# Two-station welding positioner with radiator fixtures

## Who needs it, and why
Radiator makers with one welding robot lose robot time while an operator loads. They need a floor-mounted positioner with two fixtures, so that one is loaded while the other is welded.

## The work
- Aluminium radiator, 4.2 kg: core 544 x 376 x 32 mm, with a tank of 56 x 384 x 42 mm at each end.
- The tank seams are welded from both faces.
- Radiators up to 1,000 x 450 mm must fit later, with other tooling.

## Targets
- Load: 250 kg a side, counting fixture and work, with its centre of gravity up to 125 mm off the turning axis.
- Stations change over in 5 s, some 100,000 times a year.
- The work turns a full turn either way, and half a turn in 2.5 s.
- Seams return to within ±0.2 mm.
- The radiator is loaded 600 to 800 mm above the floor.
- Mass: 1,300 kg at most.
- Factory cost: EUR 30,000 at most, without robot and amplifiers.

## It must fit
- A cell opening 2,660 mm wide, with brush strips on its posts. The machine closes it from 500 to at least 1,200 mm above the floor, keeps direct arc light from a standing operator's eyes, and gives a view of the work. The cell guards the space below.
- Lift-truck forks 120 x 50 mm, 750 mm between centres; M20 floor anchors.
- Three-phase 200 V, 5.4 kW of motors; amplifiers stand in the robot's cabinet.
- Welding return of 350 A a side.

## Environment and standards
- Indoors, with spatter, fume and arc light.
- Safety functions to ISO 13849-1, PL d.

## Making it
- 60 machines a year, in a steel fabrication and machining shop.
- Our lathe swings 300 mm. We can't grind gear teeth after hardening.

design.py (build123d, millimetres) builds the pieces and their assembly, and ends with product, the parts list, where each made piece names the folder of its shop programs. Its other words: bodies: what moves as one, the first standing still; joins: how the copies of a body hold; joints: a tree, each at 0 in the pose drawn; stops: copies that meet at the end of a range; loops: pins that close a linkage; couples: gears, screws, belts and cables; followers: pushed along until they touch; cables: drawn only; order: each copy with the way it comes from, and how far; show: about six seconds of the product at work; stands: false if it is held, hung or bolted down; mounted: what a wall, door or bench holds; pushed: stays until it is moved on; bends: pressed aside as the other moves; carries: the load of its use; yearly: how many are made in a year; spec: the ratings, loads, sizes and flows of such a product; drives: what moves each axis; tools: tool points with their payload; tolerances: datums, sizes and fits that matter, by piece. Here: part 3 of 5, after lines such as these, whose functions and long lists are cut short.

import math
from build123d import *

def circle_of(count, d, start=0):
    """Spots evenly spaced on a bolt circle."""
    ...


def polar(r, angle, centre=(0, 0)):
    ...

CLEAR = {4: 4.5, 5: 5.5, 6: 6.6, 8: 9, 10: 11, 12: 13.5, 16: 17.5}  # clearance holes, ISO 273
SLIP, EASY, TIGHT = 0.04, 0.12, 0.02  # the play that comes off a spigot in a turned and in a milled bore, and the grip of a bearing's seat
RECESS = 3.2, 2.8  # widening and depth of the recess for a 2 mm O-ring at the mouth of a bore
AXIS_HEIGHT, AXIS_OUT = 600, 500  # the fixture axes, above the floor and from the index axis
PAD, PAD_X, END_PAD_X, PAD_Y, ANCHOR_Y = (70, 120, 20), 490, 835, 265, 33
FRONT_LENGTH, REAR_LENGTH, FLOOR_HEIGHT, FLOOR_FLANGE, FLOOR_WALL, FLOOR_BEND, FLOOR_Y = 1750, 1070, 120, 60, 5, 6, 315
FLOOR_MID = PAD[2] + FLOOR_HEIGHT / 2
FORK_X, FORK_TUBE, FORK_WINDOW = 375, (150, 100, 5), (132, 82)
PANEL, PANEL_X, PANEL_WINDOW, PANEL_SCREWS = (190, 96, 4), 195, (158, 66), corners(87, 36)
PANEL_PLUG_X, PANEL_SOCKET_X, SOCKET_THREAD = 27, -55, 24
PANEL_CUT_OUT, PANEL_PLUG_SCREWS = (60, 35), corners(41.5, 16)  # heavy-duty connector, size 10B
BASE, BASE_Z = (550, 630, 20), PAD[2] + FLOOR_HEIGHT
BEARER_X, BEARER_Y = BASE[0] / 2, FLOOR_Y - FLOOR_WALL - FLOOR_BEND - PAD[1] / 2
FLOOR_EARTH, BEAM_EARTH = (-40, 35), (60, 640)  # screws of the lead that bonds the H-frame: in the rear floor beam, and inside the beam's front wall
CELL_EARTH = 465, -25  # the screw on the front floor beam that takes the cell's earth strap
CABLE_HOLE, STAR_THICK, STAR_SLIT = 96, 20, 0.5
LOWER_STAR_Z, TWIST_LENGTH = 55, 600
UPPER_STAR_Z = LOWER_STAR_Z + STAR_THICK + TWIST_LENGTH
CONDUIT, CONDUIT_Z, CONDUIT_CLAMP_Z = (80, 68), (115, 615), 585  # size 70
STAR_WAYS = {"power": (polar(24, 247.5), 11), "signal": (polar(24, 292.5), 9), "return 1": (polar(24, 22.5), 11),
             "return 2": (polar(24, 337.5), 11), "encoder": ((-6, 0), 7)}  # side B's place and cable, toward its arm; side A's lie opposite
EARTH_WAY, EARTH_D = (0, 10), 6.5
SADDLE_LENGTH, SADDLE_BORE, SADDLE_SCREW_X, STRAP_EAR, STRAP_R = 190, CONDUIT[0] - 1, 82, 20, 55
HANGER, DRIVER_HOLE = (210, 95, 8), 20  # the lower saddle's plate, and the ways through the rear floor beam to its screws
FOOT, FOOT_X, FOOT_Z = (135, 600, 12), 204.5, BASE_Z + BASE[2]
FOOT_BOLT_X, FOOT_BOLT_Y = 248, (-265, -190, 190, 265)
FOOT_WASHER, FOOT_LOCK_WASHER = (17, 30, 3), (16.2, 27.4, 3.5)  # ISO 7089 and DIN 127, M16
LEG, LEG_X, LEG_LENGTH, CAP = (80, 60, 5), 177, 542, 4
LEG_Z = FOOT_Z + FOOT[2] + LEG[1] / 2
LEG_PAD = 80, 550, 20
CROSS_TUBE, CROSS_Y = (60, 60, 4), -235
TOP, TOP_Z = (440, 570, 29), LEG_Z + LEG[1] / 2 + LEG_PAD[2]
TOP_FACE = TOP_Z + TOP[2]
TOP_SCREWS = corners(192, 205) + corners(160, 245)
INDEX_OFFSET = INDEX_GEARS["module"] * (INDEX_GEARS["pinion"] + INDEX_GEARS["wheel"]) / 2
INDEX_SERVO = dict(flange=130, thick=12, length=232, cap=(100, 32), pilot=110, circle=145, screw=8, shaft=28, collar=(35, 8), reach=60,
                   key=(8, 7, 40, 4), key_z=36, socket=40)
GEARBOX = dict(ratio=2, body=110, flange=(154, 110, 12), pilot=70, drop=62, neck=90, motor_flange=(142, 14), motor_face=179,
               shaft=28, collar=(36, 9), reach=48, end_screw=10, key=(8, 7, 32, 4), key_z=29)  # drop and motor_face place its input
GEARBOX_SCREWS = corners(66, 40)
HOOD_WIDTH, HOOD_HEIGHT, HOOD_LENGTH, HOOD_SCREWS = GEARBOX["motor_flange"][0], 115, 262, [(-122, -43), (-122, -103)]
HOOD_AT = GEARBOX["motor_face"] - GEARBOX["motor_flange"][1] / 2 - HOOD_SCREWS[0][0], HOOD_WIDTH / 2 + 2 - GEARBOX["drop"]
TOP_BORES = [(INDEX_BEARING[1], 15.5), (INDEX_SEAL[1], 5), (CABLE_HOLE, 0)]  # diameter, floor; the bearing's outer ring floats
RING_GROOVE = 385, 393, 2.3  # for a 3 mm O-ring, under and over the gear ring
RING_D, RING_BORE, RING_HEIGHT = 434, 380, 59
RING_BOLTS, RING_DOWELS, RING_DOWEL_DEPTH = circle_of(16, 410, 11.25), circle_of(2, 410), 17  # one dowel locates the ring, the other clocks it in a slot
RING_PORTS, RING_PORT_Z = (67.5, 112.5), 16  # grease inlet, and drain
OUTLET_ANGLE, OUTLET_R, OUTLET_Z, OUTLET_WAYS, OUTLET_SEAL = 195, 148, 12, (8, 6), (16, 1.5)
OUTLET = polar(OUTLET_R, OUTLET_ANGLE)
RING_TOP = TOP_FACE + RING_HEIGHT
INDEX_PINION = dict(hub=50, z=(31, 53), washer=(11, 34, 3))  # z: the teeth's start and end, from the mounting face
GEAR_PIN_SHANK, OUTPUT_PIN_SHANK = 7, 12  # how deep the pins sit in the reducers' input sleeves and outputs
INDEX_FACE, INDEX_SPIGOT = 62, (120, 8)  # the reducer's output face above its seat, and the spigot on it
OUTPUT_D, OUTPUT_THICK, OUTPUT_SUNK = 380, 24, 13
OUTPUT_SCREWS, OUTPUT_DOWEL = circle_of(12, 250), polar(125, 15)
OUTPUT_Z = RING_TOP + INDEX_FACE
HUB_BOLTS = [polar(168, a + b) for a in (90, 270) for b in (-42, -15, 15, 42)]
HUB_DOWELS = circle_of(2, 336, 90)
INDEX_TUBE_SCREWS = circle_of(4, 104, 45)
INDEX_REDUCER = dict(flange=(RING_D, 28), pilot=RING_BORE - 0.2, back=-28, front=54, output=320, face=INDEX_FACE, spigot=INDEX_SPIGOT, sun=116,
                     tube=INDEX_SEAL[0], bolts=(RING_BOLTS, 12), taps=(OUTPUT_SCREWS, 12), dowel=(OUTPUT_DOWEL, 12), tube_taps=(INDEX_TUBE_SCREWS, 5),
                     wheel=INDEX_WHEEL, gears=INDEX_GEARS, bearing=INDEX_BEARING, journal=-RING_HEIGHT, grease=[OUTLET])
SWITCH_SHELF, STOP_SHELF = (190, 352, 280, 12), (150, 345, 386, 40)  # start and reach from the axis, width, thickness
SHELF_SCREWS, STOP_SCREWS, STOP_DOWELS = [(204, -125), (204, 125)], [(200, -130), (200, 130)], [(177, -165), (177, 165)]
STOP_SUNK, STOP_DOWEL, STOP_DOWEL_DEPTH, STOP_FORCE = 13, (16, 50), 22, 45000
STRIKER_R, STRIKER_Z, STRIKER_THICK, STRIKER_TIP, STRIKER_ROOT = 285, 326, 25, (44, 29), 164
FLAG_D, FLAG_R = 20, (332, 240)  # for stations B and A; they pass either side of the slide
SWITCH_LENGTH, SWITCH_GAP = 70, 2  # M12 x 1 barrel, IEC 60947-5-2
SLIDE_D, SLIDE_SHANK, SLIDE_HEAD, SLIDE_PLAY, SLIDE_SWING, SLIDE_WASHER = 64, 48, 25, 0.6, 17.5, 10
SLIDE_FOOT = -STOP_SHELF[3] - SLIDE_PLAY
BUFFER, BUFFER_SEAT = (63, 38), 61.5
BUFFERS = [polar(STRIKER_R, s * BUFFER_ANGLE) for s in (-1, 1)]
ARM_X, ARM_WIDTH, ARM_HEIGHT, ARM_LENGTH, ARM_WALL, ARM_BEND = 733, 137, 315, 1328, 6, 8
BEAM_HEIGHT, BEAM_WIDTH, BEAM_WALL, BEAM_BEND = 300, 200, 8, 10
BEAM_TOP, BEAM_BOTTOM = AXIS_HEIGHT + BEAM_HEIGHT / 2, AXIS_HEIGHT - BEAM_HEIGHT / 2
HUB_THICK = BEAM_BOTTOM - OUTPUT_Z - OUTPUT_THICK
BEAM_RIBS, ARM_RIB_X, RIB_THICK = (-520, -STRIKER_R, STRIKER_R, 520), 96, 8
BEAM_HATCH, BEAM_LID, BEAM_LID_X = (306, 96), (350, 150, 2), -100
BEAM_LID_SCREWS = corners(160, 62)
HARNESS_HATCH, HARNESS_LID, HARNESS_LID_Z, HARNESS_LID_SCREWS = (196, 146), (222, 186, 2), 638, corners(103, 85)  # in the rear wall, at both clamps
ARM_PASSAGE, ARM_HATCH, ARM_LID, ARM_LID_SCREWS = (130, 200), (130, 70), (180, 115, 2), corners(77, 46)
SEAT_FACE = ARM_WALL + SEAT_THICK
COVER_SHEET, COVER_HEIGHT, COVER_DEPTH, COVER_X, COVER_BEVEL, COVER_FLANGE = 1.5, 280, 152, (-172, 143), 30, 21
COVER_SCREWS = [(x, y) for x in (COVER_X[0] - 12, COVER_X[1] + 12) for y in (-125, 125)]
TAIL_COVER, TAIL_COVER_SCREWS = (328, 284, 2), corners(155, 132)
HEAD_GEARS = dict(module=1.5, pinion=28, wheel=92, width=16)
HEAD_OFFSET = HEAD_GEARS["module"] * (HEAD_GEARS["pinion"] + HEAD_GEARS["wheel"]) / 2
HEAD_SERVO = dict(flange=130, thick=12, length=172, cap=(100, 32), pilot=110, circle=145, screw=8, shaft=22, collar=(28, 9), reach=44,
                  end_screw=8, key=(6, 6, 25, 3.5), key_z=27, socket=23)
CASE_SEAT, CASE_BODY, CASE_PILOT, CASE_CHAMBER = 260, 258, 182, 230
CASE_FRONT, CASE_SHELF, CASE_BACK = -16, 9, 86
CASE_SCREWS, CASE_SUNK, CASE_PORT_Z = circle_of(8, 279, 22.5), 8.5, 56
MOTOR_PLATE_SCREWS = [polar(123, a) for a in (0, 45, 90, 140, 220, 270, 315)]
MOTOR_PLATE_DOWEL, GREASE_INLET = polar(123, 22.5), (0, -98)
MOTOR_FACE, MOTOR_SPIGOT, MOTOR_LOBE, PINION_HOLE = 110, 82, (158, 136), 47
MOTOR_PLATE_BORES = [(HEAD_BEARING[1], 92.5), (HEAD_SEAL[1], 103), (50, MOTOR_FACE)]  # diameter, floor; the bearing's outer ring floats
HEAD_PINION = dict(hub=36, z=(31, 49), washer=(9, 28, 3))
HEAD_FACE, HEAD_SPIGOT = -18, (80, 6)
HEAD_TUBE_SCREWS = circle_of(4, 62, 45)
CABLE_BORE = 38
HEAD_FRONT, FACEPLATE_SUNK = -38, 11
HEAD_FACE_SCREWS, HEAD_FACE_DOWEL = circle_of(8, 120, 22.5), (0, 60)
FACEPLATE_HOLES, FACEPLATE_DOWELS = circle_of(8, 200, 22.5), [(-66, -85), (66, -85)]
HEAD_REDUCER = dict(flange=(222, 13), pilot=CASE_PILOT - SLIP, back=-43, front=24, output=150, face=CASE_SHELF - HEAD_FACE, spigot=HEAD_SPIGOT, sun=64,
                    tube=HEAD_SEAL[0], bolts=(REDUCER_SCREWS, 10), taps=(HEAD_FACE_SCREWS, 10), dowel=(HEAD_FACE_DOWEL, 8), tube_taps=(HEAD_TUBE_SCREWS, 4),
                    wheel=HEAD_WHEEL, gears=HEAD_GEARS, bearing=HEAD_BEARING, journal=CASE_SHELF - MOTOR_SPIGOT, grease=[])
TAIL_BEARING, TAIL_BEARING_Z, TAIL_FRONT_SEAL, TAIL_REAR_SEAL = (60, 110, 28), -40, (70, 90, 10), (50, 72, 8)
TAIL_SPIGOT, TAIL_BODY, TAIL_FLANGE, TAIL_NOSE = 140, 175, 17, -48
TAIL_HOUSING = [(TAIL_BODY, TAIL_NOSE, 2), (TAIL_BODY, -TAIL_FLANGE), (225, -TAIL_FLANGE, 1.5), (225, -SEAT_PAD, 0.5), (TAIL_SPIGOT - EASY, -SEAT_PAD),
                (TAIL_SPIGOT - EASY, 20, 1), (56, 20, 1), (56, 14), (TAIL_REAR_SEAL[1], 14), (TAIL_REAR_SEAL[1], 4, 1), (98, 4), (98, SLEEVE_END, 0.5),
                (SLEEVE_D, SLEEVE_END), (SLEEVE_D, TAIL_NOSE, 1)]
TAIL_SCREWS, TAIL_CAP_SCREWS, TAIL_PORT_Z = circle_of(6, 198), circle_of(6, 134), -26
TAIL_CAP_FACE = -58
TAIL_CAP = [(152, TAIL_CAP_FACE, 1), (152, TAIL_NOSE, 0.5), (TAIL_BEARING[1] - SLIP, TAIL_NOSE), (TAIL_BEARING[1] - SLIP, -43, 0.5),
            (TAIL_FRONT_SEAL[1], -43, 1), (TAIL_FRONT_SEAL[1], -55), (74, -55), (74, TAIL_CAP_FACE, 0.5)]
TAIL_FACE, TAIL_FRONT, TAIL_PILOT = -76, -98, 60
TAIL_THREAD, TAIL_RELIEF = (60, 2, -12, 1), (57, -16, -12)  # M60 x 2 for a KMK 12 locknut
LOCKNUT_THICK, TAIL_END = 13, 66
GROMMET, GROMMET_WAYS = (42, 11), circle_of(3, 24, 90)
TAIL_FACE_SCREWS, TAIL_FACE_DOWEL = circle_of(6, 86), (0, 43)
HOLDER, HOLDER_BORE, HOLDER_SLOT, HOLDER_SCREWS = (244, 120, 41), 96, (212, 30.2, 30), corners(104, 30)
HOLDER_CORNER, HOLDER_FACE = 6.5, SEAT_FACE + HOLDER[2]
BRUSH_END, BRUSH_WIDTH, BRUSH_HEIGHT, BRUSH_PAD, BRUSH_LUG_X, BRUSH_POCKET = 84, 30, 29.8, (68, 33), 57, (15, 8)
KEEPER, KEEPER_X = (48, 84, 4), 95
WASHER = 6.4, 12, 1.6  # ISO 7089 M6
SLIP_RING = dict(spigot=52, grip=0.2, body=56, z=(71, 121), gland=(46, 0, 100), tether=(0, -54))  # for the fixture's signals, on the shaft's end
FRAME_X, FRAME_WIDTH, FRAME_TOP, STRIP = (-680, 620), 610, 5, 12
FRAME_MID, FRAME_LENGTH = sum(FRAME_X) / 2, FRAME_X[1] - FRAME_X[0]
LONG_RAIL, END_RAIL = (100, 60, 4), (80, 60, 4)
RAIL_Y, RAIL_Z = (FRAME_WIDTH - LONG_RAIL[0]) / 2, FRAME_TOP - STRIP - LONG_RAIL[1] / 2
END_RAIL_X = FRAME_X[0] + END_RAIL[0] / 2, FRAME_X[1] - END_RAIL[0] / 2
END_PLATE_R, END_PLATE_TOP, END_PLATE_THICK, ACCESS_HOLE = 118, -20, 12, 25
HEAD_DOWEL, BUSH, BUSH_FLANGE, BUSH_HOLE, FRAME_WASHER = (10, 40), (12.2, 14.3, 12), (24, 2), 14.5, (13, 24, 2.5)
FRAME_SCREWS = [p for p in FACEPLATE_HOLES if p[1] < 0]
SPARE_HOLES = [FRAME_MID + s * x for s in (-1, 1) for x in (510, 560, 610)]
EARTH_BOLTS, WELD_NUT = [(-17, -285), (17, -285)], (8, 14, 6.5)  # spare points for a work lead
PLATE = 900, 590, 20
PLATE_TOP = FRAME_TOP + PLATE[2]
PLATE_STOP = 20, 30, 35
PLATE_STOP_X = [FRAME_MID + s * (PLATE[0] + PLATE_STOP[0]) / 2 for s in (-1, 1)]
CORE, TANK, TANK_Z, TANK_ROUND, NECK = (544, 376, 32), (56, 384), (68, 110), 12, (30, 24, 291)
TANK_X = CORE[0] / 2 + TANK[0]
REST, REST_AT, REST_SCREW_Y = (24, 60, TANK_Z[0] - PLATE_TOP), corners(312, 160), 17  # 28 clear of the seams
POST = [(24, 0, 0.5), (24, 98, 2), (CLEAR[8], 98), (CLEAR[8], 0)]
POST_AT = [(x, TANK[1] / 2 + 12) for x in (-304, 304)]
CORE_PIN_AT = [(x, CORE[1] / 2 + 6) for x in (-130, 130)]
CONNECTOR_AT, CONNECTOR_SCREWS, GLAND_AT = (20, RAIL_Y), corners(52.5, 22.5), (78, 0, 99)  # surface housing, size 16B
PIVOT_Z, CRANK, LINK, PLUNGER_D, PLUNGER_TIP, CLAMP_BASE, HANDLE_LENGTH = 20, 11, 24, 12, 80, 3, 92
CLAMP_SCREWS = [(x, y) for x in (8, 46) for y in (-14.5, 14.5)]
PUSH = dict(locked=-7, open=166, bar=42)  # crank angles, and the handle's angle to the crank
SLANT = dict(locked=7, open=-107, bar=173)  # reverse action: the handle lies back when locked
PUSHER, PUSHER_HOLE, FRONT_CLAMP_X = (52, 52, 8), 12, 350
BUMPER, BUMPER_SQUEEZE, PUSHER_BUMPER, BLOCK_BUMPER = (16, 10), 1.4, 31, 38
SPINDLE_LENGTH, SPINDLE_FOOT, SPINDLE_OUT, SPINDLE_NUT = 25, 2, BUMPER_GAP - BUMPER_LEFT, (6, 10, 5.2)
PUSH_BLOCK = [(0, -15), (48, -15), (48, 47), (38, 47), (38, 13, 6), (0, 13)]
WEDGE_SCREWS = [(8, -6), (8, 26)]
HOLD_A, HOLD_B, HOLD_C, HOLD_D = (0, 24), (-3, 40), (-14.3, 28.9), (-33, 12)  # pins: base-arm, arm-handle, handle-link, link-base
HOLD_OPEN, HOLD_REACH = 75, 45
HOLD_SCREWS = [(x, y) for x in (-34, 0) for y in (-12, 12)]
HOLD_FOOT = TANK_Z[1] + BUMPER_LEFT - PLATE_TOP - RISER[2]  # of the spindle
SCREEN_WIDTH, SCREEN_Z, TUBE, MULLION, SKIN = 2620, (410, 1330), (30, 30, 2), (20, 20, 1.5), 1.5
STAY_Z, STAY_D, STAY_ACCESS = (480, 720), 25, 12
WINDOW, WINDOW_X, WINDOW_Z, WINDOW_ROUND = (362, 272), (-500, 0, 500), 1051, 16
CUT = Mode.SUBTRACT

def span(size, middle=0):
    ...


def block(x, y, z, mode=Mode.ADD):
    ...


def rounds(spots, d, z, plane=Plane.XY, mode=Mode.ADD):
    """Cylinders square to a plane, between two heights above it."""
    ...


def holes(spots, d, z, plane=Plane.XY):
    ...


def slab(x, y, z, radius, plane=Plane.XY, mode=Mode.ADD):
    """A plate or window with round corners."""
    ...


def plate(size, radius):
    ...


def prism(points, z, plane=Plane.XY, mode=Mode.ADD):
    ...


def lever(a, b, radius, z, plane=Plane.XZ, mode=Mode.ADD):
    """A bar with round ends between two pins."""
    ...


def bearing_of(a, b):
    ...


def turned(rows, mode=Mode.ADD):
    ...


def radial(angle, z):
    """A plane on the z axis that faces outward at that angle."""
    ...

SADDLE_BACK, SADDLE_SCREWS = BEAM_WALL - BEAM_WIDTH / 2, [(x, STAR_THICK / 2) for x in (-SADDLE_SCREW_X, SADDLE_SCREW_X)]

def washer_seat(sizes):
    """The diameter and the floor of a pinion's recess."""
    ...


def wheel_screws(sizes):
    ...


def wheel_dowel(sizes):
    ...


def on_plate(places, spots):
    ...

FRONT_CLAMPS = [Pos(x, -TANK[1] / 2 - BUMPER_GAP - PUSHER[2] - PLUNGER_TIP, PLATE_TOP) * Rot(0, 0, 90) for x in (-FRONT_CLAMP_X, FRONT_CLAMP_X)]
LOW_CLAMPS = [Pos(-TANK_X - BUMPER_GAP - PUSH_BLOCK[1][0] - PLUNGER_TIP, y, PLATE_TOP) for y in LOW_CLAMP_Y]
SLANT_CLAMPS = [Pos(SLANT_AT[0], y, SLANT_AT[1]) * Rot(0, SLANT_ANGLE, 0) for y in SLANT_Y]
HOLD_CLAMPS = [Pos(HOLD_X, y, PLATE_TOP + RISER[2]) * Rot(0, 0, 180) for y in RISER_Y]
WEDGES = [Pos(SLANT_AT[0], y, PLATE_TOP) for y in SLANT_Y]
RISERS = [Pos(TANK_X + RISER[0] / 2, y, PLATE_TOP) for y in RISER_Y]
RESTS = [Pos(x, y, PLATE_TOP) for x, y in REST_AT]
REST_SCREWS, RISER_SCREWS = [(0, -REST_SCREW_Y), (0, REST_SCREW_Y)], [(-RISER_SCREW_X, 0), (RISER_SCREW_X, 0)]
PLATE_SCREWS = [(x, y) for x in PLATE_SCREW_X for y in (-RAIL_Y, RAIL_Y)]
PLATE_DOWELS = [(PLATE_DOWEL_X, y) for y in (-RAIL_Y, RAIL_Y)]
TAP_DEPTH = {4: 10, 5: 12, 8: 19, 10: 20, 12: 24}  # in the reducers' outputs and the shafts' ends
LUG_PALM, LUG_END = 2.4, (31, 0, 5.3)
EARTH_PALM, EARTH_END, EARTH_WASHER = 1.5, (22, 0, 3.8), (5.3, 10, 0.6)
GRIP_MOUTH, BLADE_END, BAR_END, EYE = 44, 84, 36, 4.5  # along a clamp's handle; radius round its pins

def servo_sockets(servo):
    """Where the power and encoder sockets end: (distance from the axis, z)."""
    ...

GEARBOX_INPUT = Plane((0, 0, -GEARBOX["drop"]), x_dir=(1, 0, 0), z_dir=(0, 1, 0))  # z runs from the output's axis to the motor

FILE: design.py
def make_reducer_output(unit):
    thick, d, face, sun, tube = unit["flange"][1], unit["output"], unit["face"], unit["sun"] + 0.1, unit["tube"] + SLIP
    spigot, top = unit["spigot"][0] - SLIP, face + unit["spigot"][1]
    with BuildPart() as carrier:
        turned([(d, face, 1), (spigot, face), (spigot, top, 0.5), (tube + RECESS[0], top), (tube + RECESS[0], top - RECESS[1]), (tube, top - RECESS[1]), (tube, 0),
                (sun, 0), (sun, -10), (sun + 10, -10), (sun + 10, -20), (sun, -20), (sun, unit["back"]), (d, unit["back"]), (d, 0.05), (d + 20, 0.05),
                (d + 20, thick - 0.05), (d, thick - 0.05)])
        for (spots, size), z in ((unit["taps"], face), (unit["tube_taps"], top)):
            holes(spots, size, (z - TAP_DEPTH[size], z))
        holes([unit["dowel"][0]], unit["dowel"][1], (face - 14, face))
        for spot in unit["grease"]:  # the way up past the discs and the main bearings, drawn as one hole
            holes([spot], OUTLET_WAYS[0], (unit["back"], face))
    return carrier.part


def gear_seat(unit):
    return unit["wheel"]["z"] + unit["gears"]["width"]


def make_reducer_input(unit):
    """The hollow sun gear, with a flange for the centre gear and a journal for its outer bearing."""
    sun, wheel, bore, seat = unit["sun"], unit["wheel"], unit["tube"] + 4, gear_seat(unit)
    (journal, _, width), z, flange = unit["bearing"], unit["journal"], wheel["circle"] + 16
    with BuildPart() as sleeve:
        turned([(bore, -0.1), (sun, -0.1), (sun, -10.05), (sun + 10, -10.05), (sun + 10, -19.95), (sun, -19.95), (sun, unit["back"] - 1), (flange, unit["back"] - 1),
                (flange, seat), (wheel["bore"] - SLIP, seat), (wheel["bore"] - SLIP, z + 3, 0.5), (journal + 5, z + 3), (journal + 5, z), (journal + TIGHT, z),
                (journal + TIGHT, z - width, 0.5), (bore, z - width)])
        holes(wheel_screws(wheel), wheel["screw"], (seat, unit["back"] - 1))
        holes([wheel_dowel(wheel)], 6, (seat, unit["back"] - 1))
    return sleeve.part


def make_proximity_switch():
    with BuildPart() as switch:
        turned([(0, 0), (10.5, 0), (10.5, -2), (12, -2), (12, 8 - SWITCH_LENGTH), (10, 8 - SWITCH_LENGTH), (10, -SWITCH_LENGTH, 1), (0, -SWITCH_LENGTH)])
    return switch.part


def make_cable_lug():
    with BuildPart() as lug:
        lever((0, 0), (10, 0), 8, (0, LUG_PALM), Plane.XY)
        rounds([(0, LUG_END[2])], 2 * LUG_END[2] - 0.2, (13, LUG_END[0]), Plane.YZ)
        holes([(0, 0)], 8.4, (0, LUG_PALM))
        holes([(0, LUG_END[2])], 8.2, (LUG_END[0] - 15, LUG_END[0]), Plane.YZ)
    return lug.part


def make_earth_lug():
    with BuildPart() as lug:
        lever((0, 0), (7, 0), 5.5, (0, EARTH_PALM), Plane.XY)
        rounds([(0, EARTH_END[2])], 2 * EARTH_END[2] - 0.2, (10, EARTH_END[0]), Plane.YZ)
        holes([(0, 0)], 5.3, (0, EARTH_PALM))
        holes([(0, EARTH_END[2])], 4.5, (EARTH_END[0] - 9, EARTH_END[0]), Plane.YZ)
    return lug.part


HARNESS = [((s * x, s * y), d) for (x, y), d in STAR_WAYS.values() for s in (1, -1)] + [(EARTH_WAY, EARTH_D)]


def make_cable_star():
    """Rubber, slit from its rim to each cable; the clamp squeezes it on them."""
    with BuildPart() as star:
        rounds([(0, 0)], CONDUIT[0], (0, STAR_THICK))
        for spot, d in HARNESS:
            holes([spot], d, (0, STAR_THICK))
            lever(spot, polar(CONDUIT[0], bearing_of((0, 0), spot)), STAR_SLIT / 2, (0, STAR_THICK), Plane.XY, CUT)
    return star.part


def make_conduit():
    """It turns with the beam. Drawn without its corrugations"""
    with BuildPart() as conduit:
        rounds([(0, 0)], CONDUIT[0], CONDUIT_Z)
        holes([(0, 0)], CONDUIT[1], CONDUIT_Z)
    return conduit.part


def make_slip_ring_rotor():
    """Its moulded spigot is pressed into the tail shaft's bore."""
    (start, end), spigot_d = SLIP_RING["z"], CABLE_BORE + SLIP_RING["grip"]
    with BuildPart() as rotor:
        turned([(0, SLIP_RING["spigot"]), (spigot_d, SLIP_RING["spigot"], 1), (spigot_d, TAIL_END), (46, TAIL_END), (46, start - 0.1), (24, start - 0.1),
                (24, start + 8.1), (32, start + 8.1), (32, end - 6.1), (0, end - 6.1)])
    return rotor.part


def make_slip_ring_stator():
    """It rides on the rotor, and a tether to the brush holder keeps it from turning."""
    (start, end), (reach, _, level), (x, y) = SLIP_RING["z"], SLIP_RING["gland"], SLIP_RING["tether"]
    with BuildPart() as stator:
        turned([(0, start), (SLIP_RING["body"], start, 1), (SLIP_RING["body"], end, 1), (0, end)])
        rounds([(0, level)], 16, (0, reach), Plane.YZ)
        lever((x, y), (x, y / 2.5), 5.5, (start, start + 2), Plane.XY)
        rounds([(x, y)], 11, (HOLDER_FACE, start))
        holes([(x, y)], CLEAR[4], (HOLDER_FACE, start + 2))
        turned([(0, start), (24.1, start), (24.1, start + 8), (32.1, start + 8), (32.1, end - 6), (0, end - 6)], CUT)
    return stator.part


def make_cable_grommet():
    with BuildPart() as grommet:
        rounds([(0, 0)], GROMMET[0] + 0.6, (0, GROMMET[1]))
        holes(GROMMET_WAYS, STAR_WAYS["signal"][1], (0, GROMMET[1]))
    return grommet.part


def make_panel_connector():
    with BuildPart() as socket:
        plate((93, 43, 4), 4)
        slab(span(73), span(43), (4, 28), 4)
        slab(span(64), span(35), (10, 28), 2, mode=CUT)
        slab(span(PANEL_CUT_OUT[0] - 3), span(PANEL_CUT_OUT[1] - 2), (-24, 22), 2)
        holes(PANEL_PLUG_SCREWS, CLEAR[4], (0, 4))
    return socket.part


def make_welding_socket():
    with BuildPart() as socket:
        turned([(0, -28), (18, -28), (18, -16), (SOCKET_THREAD, -16, 1), (SOCKET_THREAD, 0), (34, 0), (32, 14, 1), (13, 14), (13, -10), (0, -10)])
    return socket.part


def make_connector_housing():
    with BuildPart() as housing:
        plate((117, 57, 5), 6)
        slab(span(93), span(43), (5, 52), 5)
        for s in (-1, 1):  # locking levers
            slab(span(10, s * 50), span(30), (58, 64), 2)
            block(span(4, s * 48.5), span(30), (40, 58))
            block(span(4, s * 46), span(30), (40, 46))
        rounds([(0, 24)], 16, (21, 36), Plane.XZ)
        holes(CONNECTOR_SCREWS, CLEAR[5], (0, 5))
        block(span(93), span(43), (52, 64), CUT)
    return housing.part


def make_connector_hood():
    with BuildPart() as hood:
        slab(span(92), span(43), (52, 116), 5)
        fillet(hood.edges().group_by(Axis.Z)[-1], 4)
        rounds([(0, GLAND_AT[2])], 30, (40, GLAND_AT[0] - 12), Plane.YZ)
        prism(circle_of(6, 33), (GLAND_AT[0] - 22, GLAND_AT[0]), Plane.YZ.shift_origin((0, 0, GLAND_AT[2])))
    return hood.part


def plunger_pin(crank):
    x, z = polar(CRANK, crank)
    return x + math.sqrt(LINK ** 2 - z ** 2)


def make_clamp_base(action):
    with BuildPart() as base:
        barrel = 41, 57
        slab((-10, barrel[1]), span(40), (0, CLAMP_BASE), 3)
        lever((0, EYE + 1), (0, PIVOT_Z), EYE, span(6))
        rounds([(0, PIVOT_Z)], 5, span(11), Plane.XZ)
        block(barrel, span(12), (0, PIVOT_Z))
        rounds([(0, PIVOT_Z)], 18, barrel, Plane.YZ)
        holes([(0, PIVOT_Z)], PLUNGER_D + 0.1, barrel, Plane.YZ)
        holes(CLAMP_SCREWS, CLEAR[5], (0, CLAMP_BASE))
        if action is PUSH:  # the crank stops past centre on one lug, and the open handle on the other
            droop = math.radians(action["open"] + action["bar"] - 180)
            block((8, 14), span(11), (0, PIVOT_Z + polar(CRANK, action["locked"])[1] - EYE))
            block((-10, -7), span(11), (0, PIVOT_Z - 10 * math.tan(droop) - EYE / math.cos(droop)))
        else:  # one lug stops the handle past centre, and the crank when open
            block((-10, polar(CRANK, action["open"])[0] - EYE), span(11), (0, PIVOT_Z - EYE))
    return base.part


def blade(pivot, angle):
    prism([polar(s * EYE, angle + 90, polar(r, angle, pivot)) for r, s in ((BAR_END, 1), (BLADE_END, 1), (BLADE_END, -1), (BAR_END, -1))], span(4), Plane.XZ)


def make_clamp_handle(action):
    """The pivot is the origin and the crank lies along +x."""
    with BuildPart() as handle:
        lever((0, 0), (CRANK, 0), EYE, span(11))
        lever((0, 0), polar(BAR_END, action["bar"]), EYE, span(11))
        blade((0, 0), action["bar"])
        rounds([(CRANK, 0)], 4, span(16.2), Plane.XZ)
        holes([(0, 0)], 2 * (CRANK + EYE + 1), span(6.2), Plane.XZ)
        holes([(0, 0)], 5.1, span(11), Plane.XZ)
    return handle.part


def make_clamp_link():
    with BuildPart() as link:
        for side in ((6.1, 8.1), (-8.1, -6.1)):
            lever((0, 0), (LINK, 0), EYE, side)
        rounds([(LINK, 0)], 4, span(16.2), Plane.XZ)
        holes([(0, 0)], 4.1, span(16.2), Plane.XZ)
    return link.part


PLUNGER_LENGTH = PLUNGER_TIP - plunger_pin(PUSH["locked"])


def make_clamp_plunger():
    with BuildPart() as plunger:
        rounds([(0, 0)], PLUNGER_D, (-5, PLUNGER_LENGTH), Plane.YZ)
        holes([(0, 0)], 4.1, span(PLUNGER_D), Plane.XZ)
        holes([(0, 0)], 6, (PLUNGER_LENGTH - 16, PLUNGER_LENGTH), Plane.YZ)
    return plunger.part


def hold_down_pins(lift):
    """The handle's two pins with the arm lifted by that angle."""
    b = polar(math.dist(HOLD_A, HOLD_B), bearing_of(HOLD_A, HOLD_B) + lift, HOLD_A)
    bc, cd, bd = math.dist(HOLD_B, HOLD_C), math.dist(HOLD_C, HOLD_D), math.dist(b, HOLD_D)
    return b, polar(bc, bearing_of(b, HOLD_D) - math.degrees(math.acos((bc ** 2 + bd ** 2 - cd ** 2) / (2 * bc * bd))), b)


HOLD_SWING = (bearing_of(HOLD_B, HOLD_C) - bearing_of(*hold_down_pins(HOLD_OPEN))) % 360 + HOLD_OPEN  # of the handle on the arm


def make_hold_down_base():
    with BuildPart() as base:
        x, z = hold_down_pins(HOLD_OPEN)[0]
        slab((-42, 8), span(36), (0, CLAMP_BASE), 3)
        for pin in (HOLD_A, HOLD_D):
            lever((pin[0], EYE + 1), pin, EYE, span(6))
        rounds([HOLD_A], 5, span(11), Plane.XZ)
        block((-42, -38), span(6), (0, HOLD_B[1] - EYE))  # stops the handle past centre
        block(span(6, x), span(6), (0, z - EYE))  # stops it when open
        holes([HOLD_D], 4.1, span(6), Plane.XZ)
        holes(HOLD_SCREWS, CLEAR[5], (0, CLAMP_BASE))
    return base.part


def make_hold_down_arm():
    with BuildPart() as arm:
        lever(HOLD_A, HOLD_B, EYE, span(11))
        lever((0, 31), (12, 36.5), EYE, span(11))
        block((10, HOLD_REACH + 8), span(11), (32, 41))
        block((-10, 14), span(6.2), (0, 50), CUT)
        rounds([HOLD_B], 4, span(11), Plane.XZ)
        holes([HOLD_A], 5.1, span(11), Plane.XZ)
        rounds([(HOLD_REACH, 0)], 6, (HOLD_FOOT, 54))  # spindle, its foot and its lock nut
        rounds([(HOLD_REACH, 0)], BUMPER[0], (HOLD_FOOT, HOLD_FOOT + SPINDLE_FOOT))
        prism([polar(5.7, 60 * k, (HOLD_REACH, 0)) for k in range(6)], (41, 46))
    return arm.part


def make_hold_down_handle():
    with BuildPart() as handle:
        lever(HOLD_B, HOLD_C, EYE, span(6))
        lever(HOLD_B, polar(BAR_END + 3, 180, HOLD_B), EYE, span(6))
        blade(HOLD_B, 180)
        rounds([HOLD_C], 4, span(11), Plane.XZ)
        holes([HOLD_B], 4.1, span(6), Plane.XZ)
    return handle.part


def make_hold_down_link():
    with BuildPart() as link:
        for side in ((3.1, 5.5), (-5.5, -3.1)):
            lever(HOLD_D, HOLD_C, EYE, side)
        rounds([HOLD_D], 4, span(11), Plane.XZ)
        holes([HOLD_C], 4.1, span(11), Plane.XZ)
    return link.part


def make_clamp_grip():
    """The handle's pivot is the origin, and the handle lies along +x."""
    with BuildPart() as grip:
        slab((GRIP_MOUTH, HANDLE_LENGTH), span(19), span(14), 6, Plane.XZ)
        fillet(grip.faces().filter_by(Axis.Y).edges(), 4)
        block((GRIP_MOUTH, BLADE_END), span(3.85), span(2 * EYE - 0.3), CUT)  # stretched over the blade
    return grip.part


def make_radiator():
    """The work: a finned core with a tank set on each end."""
    with BuildPart() as work:
        mid = sum(TANK_Z) / 2
        block(span(CORE[0]), span(CORE[1]), span(CORE[2], mid))
        for z in (mid - CORE[2] / 2, mid + CORE[2] / 2):  # the fins lie below the side plates and headers
            block(span(CORE[0] - 12), span(CORE[1] - 12), span(3, z), CUT)
        for s in (-1, 1):
            prism([(s * CORE[0] / 2, TANK_Z[0]), (s * TANK_X, TANK_Z[0], 6), (s * TANK_X, TANK_Z[1], TANK_ROUND), (s * CORE[0] / 2, TANK_Z[1])], span(TANK[1]), Plane.XZ)
            rounds([(s * NECK[2], mid + 3)], NECK[0], (TANK[1] / 2, TANK[1] / 2 + NECK[1]), Plane.XZ)
            holes([(s * NECK[2], mid + 3)], NECK[0] - 5, (TANK[1] / 2 - 20, TANK[1] / 2 + NECK[1]), Plane.XZ)
        rounds([(296, -160)], 34, (TANK_Z[1], TANK_Z[1] + 14))  # filler neck
    return work.part


# ---------------------------------------------------------------- where every copy stands

def frame(origin, x, z):
    return Plane(origin, x_dir=x, z_dir=z).location


def at_spots(place, spots, z=0, turn=Location()):
    return [place * Pos(x, y, z) * turn for x, y in spots]


def on_radius(place, spot, z):
    """With its x pointing away from the axis."""
    return place * Pos(*spot, z) * Rot(0, 0, bearing_of((0, 0), spot))


def each(places, *inner):
    return [place * part for place in places for part in inner]


def both(*places):
    """Side B's copies, then side A's, half a turn on."""
    return each(SIDES, *places)


def swung(angle):
    """Turns from +x toward +z."""
    return Rot(0, -angle, 0)


X, Y, Z, HERE, OVER = Vector(1, 0, 0), Vector(0, 1, 0), Vector(0, 0, 1), Location(), Rot(180, 0, 0)
SIDES = [HERE, Rot(0, 0, 180)]
ALONG_X, ALONG_Y = frame((0, 0, 0), Y, X), frame((0, 0, 0), X, -Y)  # a tube's section stands upright

PANELS = [frame((x, FLOOR_Y, FLOOR_MID), -X, Y) for x in (-PANEL_X, PANEL_X)]
LEGS = [Pos(x, 0, LEG_Z) * ALONG_Y for x in (-LEG_X, LEG_X)]
INDEX_SEAT, INDEX_MOUNT = Pos(0, 0, RING_TOP), Pos(0, INDEX_OFFSET, TOP_Z)
INDEX_SHAFT, INDEX_INPUT = INDEX_MOUNT * Rot(0, 0, -90), INDEX_MOUNT * GEARBOX_INPUT.location
INDEX_MOTOR, INDEX_HOOD = INDEX_INPUT * Pos(0, 0, GEARBOX["motor_face"]) * OVER, INDEX_MOUNT * Pos(0, *HOOD_AT)
STOP = SIDES[1] * Pos(0, 0, TOP_FACE)
SLIDE = STOP * Pos(STRIKER_R, 0, STOP_SHELF[3])
EARTH_LUGS = [frame((FLOOR_EARTH[0], FLOOR_Y - FLOOR_WALL, FLOOR_MID + FLOOR_EARTH[1]), -X, -Y), frame((BEAM_EARTH[0], BEAM_WALL - BEAM_WIDTH / 2, BEAM_EARTH[1]), X, Y)]
FRONT_FLOOR = frame((0, -FLOOR_Y, FLOOR_MID), -X, Y)
HARNESS_CLAMPS = [Pos(0, 0, z) for z in (LOWER_STAR_Z, CONDUIT_CLAMP_Z, UPPER_STAR_Z)]
STARS = HARNESS_CLAMPS[::2]
HARNESS_LID_AT = frame((0, BEAM_WIDTH / 2, HARNESS_LID_Z), X, Y)
FOOT_BOLTS = both(*at_spots(HERE, [(FOOT_BOLT_X, y) for y in FOOT_BOLT_Y], FOOT_Z + FOOT[2]))
ARM = frame((-ARM_X, 0, AXIS_HEIGHT), -Y, -X)  # the left arm: x to the front, y up, z outward from its inner face
HEAD, TAIL = ARM * Pos(AXIS_OUT, 0, 0), SIDES[1] * ARM * Pos(-AXIS_OUT, 0, 0)
HEAD_SEAT_AT, HEAD_MOTOR = HEAD * Pos(0, 0, CASE_SHELF) * Rot(0, 180, 0), HEAD * Pos(-HEAD_OFFSET, 0, MOTOR_FACE) * OVER
HEAD_ROTOR = HEAD_MOTOR * Rot(0, 0, 180 / HEAD_GEARS["pinion"])
ARM_LIDS = each([HEAD, TAIL], Pos(0, ARM_HEIGHT / 2, ARM_WIDTH / 2) * Rot(-90, 0, 0))
BRUSHES = each([TAIL * Pos(0, 0, HOLDER_FACE - HOLDER_SLOT[2])], *SIDES)
LUGS = at_spots(TAIL, [(BRUSH_LUG_X, 0), (-BRUSH_LUG_X, 0)], HOLDER_FACE - HOLDER_SLOT[2] + BRUSH_PAD[1], Rot(0, 0, 90))
HOLDER_WASHERS = both(*at_spots(TAIL, HOLDER_SCREWS, HOLDER_FACE + KEEPER[2]))
FIXTURE = Pos(0, -AXIS_OUT, AXIS_HEIGHT)
ON_PLATE = FIXTURE * Pos(0, 0, PLATE_TOP)
END_RAILS = [FIXTURE * Pos(x, 0, RAIL_Z) * side * ALONG_Y for x, side in zip(END_RAIL_X, SIDES)]
END_PLATES = [FIXTURE * Pos(x, 0, 0) * side * frame((0, 0, 0), -Y, -X) for x, side in zip(FRAME_X, SIDES)]
HEAD_BUSHES, TAIL_WASHERS = [[end * Pos(x, y, -END_RAIL[2] * (abs(y - RAIL_Z) < END_RAIL[1] / 2)) * OVER for x, y in FRAME_SCREWS] for end in END_PLATES]
FRAME_WASHERS = both(*each(HEAD_BUSHES, Pos(0, 0, BUSH_FLANGE[1])), *TAIL_WASHERS)
PLATE_STOPS = at_spots(FIXTURE, [(x, -RAIL_Y) for x in PLATE_STOP_X], FRAME_TOP)
PUSHES, SLANTS, HOLDS = [each(both(FIXTURE), *clamps) for clamps in (FRONT_CLAMPS + LOW_CLAMPS, SLANT_CLAMPS, HOLD_CLAMPS)]
PUSH_CRANKS = [PUSH["open"]] + [PUSH["locked"]] * (len(PUSHES) - 1)
SLANT_CRANKS = [SLANT["locked"]] * len(SLANTS)
WINDOWS = [frame((x, TUBE[0] / 2, WINDOW_Z), X, -Y) for x in WINDOW_X]
STAYS = both(*[frame((ARM_X + ARM_WIDTH + SKIN, 0, z), Y, X) for z in STAY_Z])
STATION_SWITCHES = [(r, 0, STRIKER_Z - SWITCH_GAP) for r in FLAG_R]
PART_SWITCH_FACE = (sum(TANK_Z) - CORE[2]) / 2 - SWITCH_GAP


def plug_places(motor, servo, outlets):
    return [motor * frame((0, -out, z), way, -Y) for (out, z), way in zip(servo_sockets(servo), outlets)]


INDEX_PLUGS = plug_places(INDEX_MOTOR, INDEX_SERVO, (-X, X))
HEAD_PLUGS = plug_places(HEAD_MOTOR, HEAD_SERVO, (Z, Z.rotate(Axis.Y, -38)))


def handles(clamps, cranks):
    return [clamp * Pos(0, 0, PIVOT_Z) * swung(crank) for clamp, crank in zip(clamps, cranks)]


def links(clamps, cranks):
    return [handle * Pos(CRANK, 0, 0) * swung(bearing_of(polar(CRANK, crank), (plunger_pin(crank), 0)) - crank) for handle, crank in zip(handles(clamps, cranks), cranks)]


def plungers(clamps, cranks):
    return [clamp * Pos(plunger_pin(crank), 0, PIVOT_Z) for clamp, crank in zip(clamps, cranks)]


PUSH_TIPS, SLANT_TIPS = [each(plungers(*kind), Pos(PLUNGER_LENGTH, 0, 0) * ALONG_X) for kind in ((PUSHES, PUSH_CRANKS), (SLANTS, SLANT_CRANKS))]
FRONT_TIPS, LOW_TIPS = PUSH_TIPS[0:2] + PUSH_TIPS[4:6], PUSH_TIPS[2:4] + PUSH_TIPS[6:8]
PUSHER_FEET = [tip * Pos(s * PUSHER_BUMPER, PUSHER_BUMPER, PUSHER[2] + SPINDLE_OUT) for tip, s in zip(FRONT_TIPS, (-1, 1, -1, 1))]
BLOCK_FEET = each(LOW_TIPS, Pos(0, BLOCK_BUMPER, PUSH_BLOCK[1][0] + SPINDLE_OUT))


def key_on(shaft, drive):
    return [shaft * Pos(drive["shaft"] / 2 - drive["key"][3], 0, drive["key_z"]) * Rot(0, 90, 0)]


def drive_parts(name, unit, seat, servo, motor, drive, shaft, pinion_sizes):
    """What the three drives have alike; drive is what carries the pinion."""
    wheel, washer = unit["wheel"], shaft * Pos(0, 0, washer_seat(pinion_sizes)[1])
    top = unit["face"] + unit["spigot"][1]
    return {
        f"{name} reducer case": [seat], f"{name} reducer output": [seat], f"{name} reducer input": [seat],
        f"{name} gear": [seat * Pos(0, 0, wheel["z"])],
        f"{name} gear screw": at_spots(seat, wheel_screws(wheel), wheel["z"] + wheel["sunk"], OVER),
        f"{name} gear dowel": [on_radius(seat, wheel_dowel(wheel), gear_seat(unit) + GEAR_PIN_SHANK) * OVER],
        f"{name} reducer screw": at_spots(seat, unit["bolts"][0], unit["flange"][1]),
        f"{name} bearing outer": [seat * Pos(0, 0, unit["journal"] - unit["bearing"][2])],
        f"{name} bearing inner": [seat * Pos(0, 0, unit["journal"] - unit["bearing"][2])],
        f"{name} tube O-ring": [seat * Pos(0, 0, top - RECESS[1] / 2)],
        f"{name} output dowel": [on_radius(seat, unit["dowel"][0], unit["face"] - OUTPUT_PIN_SHANK)],
        f"{name} servo": [motor], f"{name} pinion": [shaft], f"{name} key": key_on(shaft, drive),
        f"{name} pinion washer": [washer], f"{name} pinion screw": [washer * Pos(0, 0, pinion_sizes["washer"][2])],
        f"{name} servo screw": at_spots(motor, circle_of(4, servo["circle"], 45), -servo["thick"], OVER),
    }


AT = {
    "Floor pad": [*both(Pos(-PAD_X, -PAD_Y), Pos(PAD_X, -PAD_Y)), Pos(-END_PAD_X, -PAD_Y), Pos(END_PAD_X, -PAD_Y),
                  *both(Pos(-BEARER_X, -BEARER_Y), Pos(BEARER_X, -BEARER_Y))],
    "Front floor beam": [FRONT_FLOOR], "Earth strap screw": at_spots(FRONT_FLOOR, [CELL_EARTH], 0, OVER),
    "Rear floor beam": [frame((0, FLOOR_Y, FLOOR_MID), X, -Y)],
    "Fork tube": both(Pos(FORK_X, 0, FLOOR_MID) * ALONG_Y),
    "Base plate": [Pos(0, 0, BASE_Z)],
    "Connector plate": PANELS,
    "Connector plate screw": [p for panel in PANELS for p in at_spots(panel, PANEL_SCREWS, PANEL[2])],
    "Panel connector": each(PANELS, Pos(PANEL_PLUG_X, 0, PANEL[2])),
    "Panel connector screw": [p for panel in PANELS for p in at_spots(panel * Pos(PANEL_PLUG_X, 0, 0), PANEL_PLUG_SCREWS, PANEL[2] + 4)],
    "Welding socket": each(PANELS, Pos(PANEL_SOCKET_X, 0, PANEL[2])),
    "Socket nut": each(PANELS, Pos(PANEL_SOCKET_X, 0, 0) * OVER),
    "Saddle hanger": [Pos(0, SADDLE_BACK, BASE_Z - HANGER[1] / 2) * ALONG_Y],
    "Base saddle": HARNESS_CLAMPS[:1], "Beam saddle": HARNESS_CLAMPS[1:], "Harness strap": HARNESS_CLAMPS, "Cable star": STARS, "Conduit": [HERE],
    "Strap screw": each(HARNESS_CLAMPS, *[frame((x, STRAP_EAR, z), X, Y) for x, z in SADDLE_SCREWS]),
    "Harness lid": [HARNESS_LID_AT], "Harness lid screw": at_spots(HARNESS_LID_AT, HARNESS_LID_SCREWS, HARNESS_LID[2]),
    "Pedestal foot": both(Pos(FOOT_X, 0, FOOT_Z)),
    "Pedestal leg": LEGS,
    "Leg cap": each(LEGS, Pos(0, 0, LEG_LENGTH / 2), OVER * Pos(0, 0, LEG_LENGTH / 2)),
    "Leg pad": both(Pos(LEG_X, 0, TOP_Z - LEG_PAD[2])),
    "Cross tube": [Pos(0, CROSS_Y, LEG_Z) * ALONG_X],
    "Foot washer": FOOT_BOLTS, "Foot lock washer": each(FOOT_BOLTS, Pos(0, 0, FOOT_WASHER[2])),
    "Foot bolt": each(FOOT_BOLTS, Pos(0, 0, FOOT_WASHER[2] + FOOT_LOCK_WASHER[2])),
    "Earth lug": EARTH_LUGS, "Earth washer": each(EARTH_LUGS, Pos(0, 0, EARTH_PALM)), "Earth screw": each(EARTH_LUGS, Pos(0, 0, EARTH_PALM + EARTH_WASHER[2])),
    "Top plate": [Pos(0, 0, TOP_Z)],
    "Top plate screw": at_spots(HERE, TOP_SCREWS, TOP_FACE),
    "Index seal": [Pos(0, 0, TOP_Z + TOP_BORES[1][1])],
    "Ring O-ring": [Pos(0, 0, z - RING_GROOVE[2] / 2) for z in (TOP_FACE, RING_TOP)],
    "Ring dowel": at_spots(HERE, RING_DOWELS, TOP_FACE - 15),
    "Gear ring": [Pos(0, 0, TOP_FACE)],
    "Index gearbox case": [INDEX_MOUNT], "Index gearbox output": [INDEX_SHAFT], "Index gearbox input": [INDEX_INPUT],
    "Gearbox O-ring": [INDEX_MOUNT * Pos(0, 0, RECESS[1] / 2)],
    "Gearbox screw": at_spots(INDEX_MOUNT, GEARBOX_SCREWS, -GEARBOX["flange"][2], OVER),
    "Index rotor": [INDEX_MOTOR], "Index motor key": key_on(INDEX_MOTOR, INDEX_SERVO),
    "Index hood": [INDEX_HOOD],
    "Hood screw": [INDEX_HOOD * frame((s * (HOOD_WIDTH / 2 + COVER_SHEET), y, z), Y, s * X) for s in (-1, 1) for y, z in HOOD_SCREWS],
    "Outlet O-ring": [Pos(*OUTLET, OUTPUT_Z + OUTLET_SEAL[1] / 2)],
    "Outlet plug": [radial(OUTLET_ANGLE, OUTPUT_Z + OUTLET_Z).location * Pos(0, 0, OUTPUT_D / 2)],
    "Index grease nipple": [radial(RING_PORTS[0], TOP_FACE + RING_PORT_Z).location * Pos(0, 0, RING_D / 2)],
    "Index drain plug": [radial(RING_PORTS[1], TOP_FACE + RING_PORT_Z).location * Pos(0, 0, RING_D / 2)],
    "Index power plug": INDEX_PLUGS[:1], "Index encoder plug": INDEX_PLUGS[1:],
    "Index cable tube": [Pos(0, 0, OUTPUT_Z + INDEX_SPIGOT[1])],
    "Index tube screw": at_spots(HERE, INDEX_TUBE_SCREWS, OUTPUT_Z + INDEX_SPIGOT[1] + 6),
    "Output flange": [Pos(0, 0, OUTPUT_Z)],
    "Output screw": at_spots(HERE, OUTPUT_SCREWS, OUTPUT_Z + OUTPUT_THICK - OUTPUT_SUNK),
    **drive_parts("Index", INDEX_REDUCER, INDEX_SEAT, INDEX_SERVO, INDEX_MOTOR, GEARBOX, INDEX_SHAFT, INDEX_PINION),
    "Switch shelf": [Pos(0, 0, TOP_FACE)],
    "Shelf screw": at_spots(HERE, SHELF_SCREWS, TOP_FACE + SWITCH_SHELF[3]),
    "Station switch": [Pos(face) for face in STATION_SWITCHES],
    "Station switch nut": at_spots(HERE, [face[:2] for face in STATION_SWITCHES], TOP_FACE + SWITCH_SHELF[3]),
    "Stop shelf": [STOP], "Stop shelf screw": at_spots(STOP, STOP_SCREWS, STOP_SHELF[3] - STOP_SUNK),
    "Stop dowel": at_spots(STOP, STOP_DOWELS, 5 - STOP_DOWEL[1] / 2),
    "Stop buffer": at_spots(STOP, BUFFERS, (STOP_SHELF[3] - BUFFER[1]) / 2),
    "Stop slide": [SLIDE], "Stop washer": [SLIDE * Pos(0, 0, SLIDE_FOOT) * OVER], "Stop screw": [SLIDE * Pos(0, 0, SLIDE_FOOT - SLIDE_WASHER) * OVER],
    "Striker": [Pos(STRIKER_R - STRIKER_THICK / 2, 0, STRIKER_Z) * ALONG_X],
    "Switch flag": [side * Pos(r, 0, STRIKER_Z) for side, r in zip(SIDES, FLAG_R)],
    "Hub plate": [Pos(0, 0, BEAM_BOTTOM - HUB_THICK)],
    "Hub bolt": at_spots(HERE, HUB_BOLTS, BEAM_BOTTOM),
    "Hub dowel": at_spots(HERE, HUB_DOWELS, BEAM_BOTTOM - 42),
    "Front beam channel": [frame((0, -BEAM_WIDTH / 2, AXIS_HEIGHT), -X, Y)],
    "Rear beam channel": [frame((0, BEAM_WIDTH / 2, AXIS_HEIGHT), X, -Y)],
    "Beam rib": [Pos(x - RIB_THICK / 2, 0, AXIS_HEIGHT) * ALONG_X for x in BEAM_RIBS],
    "Beam lid": [Pos(BEAM_LID_X, 0, BEAM_TOP)],
    "Beam lid screw": at_spots(Pos(BEAM_LID_X, 0, BEAM_TOP), BEAM_LID_SCREWS, BEAM_LID[2]),
    "Inner arm channel": both(ARM),
    "Outer arm channel": both(ARM * Pos(0, 0, ARM_WIDTH) * Rot(0, 180, 0)),
    "Arm rib": both(*[ARM * Pos(x - RIB_THICK / 2, 0, ARM_WIDTH / 2) * Rot(0, 90, 0) for x in (-ARM_RIB_X, ARM_RIB_X)]),
    "Head arm cap": both(ARM * Pos(ARM_LENGTH / 2, 0, ARM_WIDTH / 2) * Rot(0, 90, 0)),
    "Tail arm cap": both(ARM * Pos(-ARM_LENGTH / 2, 0, ARM_WIDTH / 2) * Rot(0, -90, 0)),
    "Head seat": both(HEAD * Pos(0, 0, ARM_WALL)),
    "Tail seat": both(ARM * Pos(-AXIS_OUT, 0, ARM_WALL)),
    "Head pad": both(HEAD * OVER), "Tail pad": both(ARM * Pos(-AXIS_OUT, 0, 0) * OVER),
    "Arm lid": both(*ARM_LIDS),
    "Arm lid screw": both(*[p for place in ARM_LIDS for p in at_spots(place, ARM_LID_SCREWS, ARM_LID[2])]),
    "Drive cover": both(HEAD * Pos(0, 0, ARM_WIDTH)),
    "Drive cover end": both(*[HEAD * Pos(0, y, ARM_WIDTH) * Rot(90, 0, 0) for y in (COVER_HEIGHT / 2, COVER_SHEET - COVER_HEIGHT / 2)]),
    "Drive cover screw": both(*at_spots(HEAD, COVER_SCREWS, ARM_WIDTH + COVER_SHEET)),
    "Tail cover": both(TAIL * Pos(0, 0, ARM_WIDTH)),
    "Tail cover screw": both(*at_spots(TAIL, TAIL_COVER_SCREWS, ARM_WIDTH + TAIL_COVER[2])),
    "Gear case": both(HEAD),
    "Gear case screw": both(*at_spots(HEAD, CASE_SCREWS, CASE_FRONT + CASE_SUNK, OVER)),
    "Head reducer O-ring": both(HEAD * Pos(0, 0, CASE_SHELF + RECESS[1] / 2)),
    "Motor plate": both(HEAD),
    "Motor plate O-ring": both(HEAD * Pos(0, 0, CASE_BACK - RECESS[1] / 2)),
    "Motor plate screw": both(*at_spots(HEAD, MOTOR_PLATE_SCREWS, MOTOR_FACE)),
    "Motor plate dowel": both(*at_spots(HEAD, [MOTOR_PLATE_DOWEL], CASE_BACK - 9)),
    "Head seal": both(HEAD * Pos(0, 0, MOTOR_PLATE_BORES[1][1]) * OVER),
    "Head grease nipple": both(*at_spots(HEAD, [GREASE_INLET], MOTOR_FACE)),
    "Head drain plug": both(HEAD * radial(90, CASE_PORT_Z).location * Pos(0, 0, CASE_BODY / 2)),
    "Head power plug": both(HEAD_PLUGS[0]), "Head encoder plug": both(HEAD_PLUGS[1]),
    "Head cable tube": both(HEAD * Pos(0, 0, HEAD_FACE - HEAD_SPIGOT[1])),
    "Head tube screw": both(*at_spots(HEAD, HEAD_TUBE_SCREWS, HEAD_FACE - HEAD_SPIGOT[1] - 5, OVER)),
    "Head faceplate": both(HEAD),
    "Head faceplate screw": both(*at_spots(HEAD, HEAD_FACE_SCREWS, HEAD_FRONT + FACEPLATE_SUNK, OVER)),
    **{name: both(*places) for name, places in drive_parts("Head", HEAD_REDUCER, HEAD_SEAT_AT, HEAD_SERVO, HEAD_MOTOR, HEAD_SERVO, HEAD_ROTOR, HEAD_PINION).items()},
    "Head rotor": both(HEAD_ROTOR), "Head servo O-ring": both(HEAD_MOTOR * Pos(0, 0, RECESS[1] / 2)),
    "Tail housing": both(TAIL), "Bearing sleeve": both(TAIL), "Tail cap": both(TAIL), "Tail shaft": both(TAIL), "Tail faceplate": both(TAIL), "Collector ring": both(TAIL),
    "Tail housing screw": both(*at_spots(TAIL, TAIL_SCREWS, -TAIL_FLANGE, OVER)),
    "Tail cap screw": both(*at_spots(TAIL, TAIL_CAP_SCREWS, TAIL_CAP_FACE, OVER)),
    "Tail faceplate screw": both(*at_spots(TAIL, TAIL_FACE_SCREWS, TAIL_FRONT + FACEPLATE_SUNK, OVER)),
    "Tail faceplate dowel": both(*at_spots(TAIL, [TAIL_FACE_DOWEL], TAIL_FACE + 12, OVER)),
    "Tail bearing outer": both(TAIL * Pos(0, 0, TAIL_BEARING_Z)), "Tail bearing inner": both(TAIL * Pos(0, 0, TAIL_BEARING_Z)),
    "Locknut": both(TAIL * Pos(0, 0, TAIL_THREAD[2])),
    "Tail front seal": both(TAIL * Pos(0, 0, TAIL_CAP[5][1] + TAIL_FRONT_SEAL[2]) * OVER),  # lip outward: air and spent grease leave here, away from the brushes
    "Tail rear seal": both(TAIL * Pos(0, 0, TAIL_HOUSING[7][1]) * OVER),
    "Tail grease nipple": both(TAIL * radial(90, TAIL_PORT_Z).location * Pos(0, 0, TAIL_BODY / 2)),
    "Brush holder": both(TAIL * Pos(0, 0, SEAT_FACE)),
    "Brush": both(*BRUSHES),
    "Brush spring": both(*each(BRUSHES, Pos(BRUSH_END - BRUSH_POCKET[1], 0, BRUSH_HEIGHT / 2) * ALONG_X)),
    "Brush keeper": both(*at_spots(TAIL, [(KEEPER_X, 0)], HOLDER_FACE), *at_spots(TAIL, [(-KEEPER_X, 0)], HOLDER_FACE, SIDES[1])),
    "Holder washer": HOLDER_WASHERS, "Holder screw": each(HOLDER_WASHERS, Pos(0, 0, WASHER[2])),
    "Slip ring rotor": both(TAIL), "Slip ring stator": both(TAIL), "Tether screw": both(TAIL * Pos(*SLIP_RING["tether"], SLIP_RING["z"][0] + 2)),
    "Cable grommet": both(TAIL * Pos(0, 0, TAIL_FRONT)),
    "Cable lug": both(*LUGS),
    "Lug screw": both(*each(LUGS, Pos(0, 0, LUG_PALM))),
    "Long rail": both(*at_spots(FIXTURE, [(FRAME_MID, -RAIL_Y), (FRAME_MID, RAIL_Y)], RAIL_Z, ALONG_X)),
    "End rail": both(*END_RAILS),
    "Rail cap": both(*each(END_RAILS, Pos(0, 0, FRAME_WIDTH / 2 - CAP), OVER * Pos(0, 0, FRAME_WIDTH / 2 - CAP))),
    "Long strip": both(*at_spots(FIXTURE, [(0, -RAIL_Y), (0, RAIL_Y)], FRAME_TOP - STRIP)),
    "End strip": both(*at_spots(FIXTURE, [(x, 0) for x in END_RAIL_X], FRAME_TOP - STRIP)),
    "End plate": both(*END_PLATES),
    "Frame insulator": both(END_PLATES[0] * Pos(0, 0, END_PLATE_THICK)), "Frame shim": both(END_PLATES[1] * Pos(0, 0, END_PLATE_THICK)),
    "Screw bush": both(*HEAD_BUSHES), "Frame washer": FRAME_WASHERS, "Frame screw": each(FRAME_WASHERS, Pos(0, 0, FRAME_WASHER[2])),
    "Ceramic dowel": both(*at_spots(END_PLATES[0], FACEPLATE_DOWELS, 31, OVER)), "Frame dowel": both(*at_spots(END_PLATES[1], FACEPLATE_DOWELS, 31, OVER)),
    "Earth bolt": both(*at_spots(FIXTURE * Pos(END_RAIL_X[0], 0, 0), EARTH_BOLTS, RAIL_Z - END_RAIL[1] / 2, OVER)),
    "Earth nut": both(*at_spots(FIXTURE * Pos(END_RAIL_X[0], 0, 0), EARTH_BOLTS, RAIL_Z - END_RAIL[1] / 2 + END_RAIL[2])),
    "Jack screw": both(FIXTURE * Pos(min(SPARE_HOLES), RAIL_Y, FRAME_TOP - STRIP + 40)),  # parked in a spare hole; it carries nothing
    "Fixture plate": both(FIXTURE * Pos(0, 0, FRAME_TOP)),
    "Plate screw": both(*at_spots(ON_PLATE, PLATE_SCREWS)),
    "Plate dowel": both(*at_spots(ON_PLATE, PLATE_DOWELS, -PLATE[2] - STRIP)),
    "Plate stop": both(*PLATE_STOPS),
    "Plate stop screw": both(*each(PLATE_STOPS, Pos(0, 0, PLATE_STOP[2] - 9))),
    "Tank rest": both(*each([FIXTURE], *RESTS)),
    "Rest screw": both(*[p for rest in RESTS for p in at_spots(FIXTURE * rest, REST_SCREWS, REST[2] - 17)]),
    "Stop post": both(*at_spots(ON_PLATE, POST_AT)),
    "Post screw": both(*at_spots(ON_PLATE, POST_AT, POST[1][1])),
    "Core pin": both(*at_spots(ON_PLATE, CORE_PIN_AT, -PLATE[2] + 5)),
    "Clamp riser": both(*each([FIXTURE], *RISERS)),
    "Clamp wedge": both(*each([FIXTURE], *WEDGES)),
    "Riser screw": both(*at_spots(FIXTURE, on_plate(RISERS, RISER_SCREWS) + on_plate(WEDGES, WEDGE_SCREWS), FRAME_TOP, OVER)),
    "Push clamp base": PUSHES, "Push clamp handle": handles(PUSHES, PUSH_CRANKS),
    "Push clamp link": links(PUSHES, PUSH_CRANKS), "Push clamp plunger": plungers(PUSHES, PUSH_CRANKS),
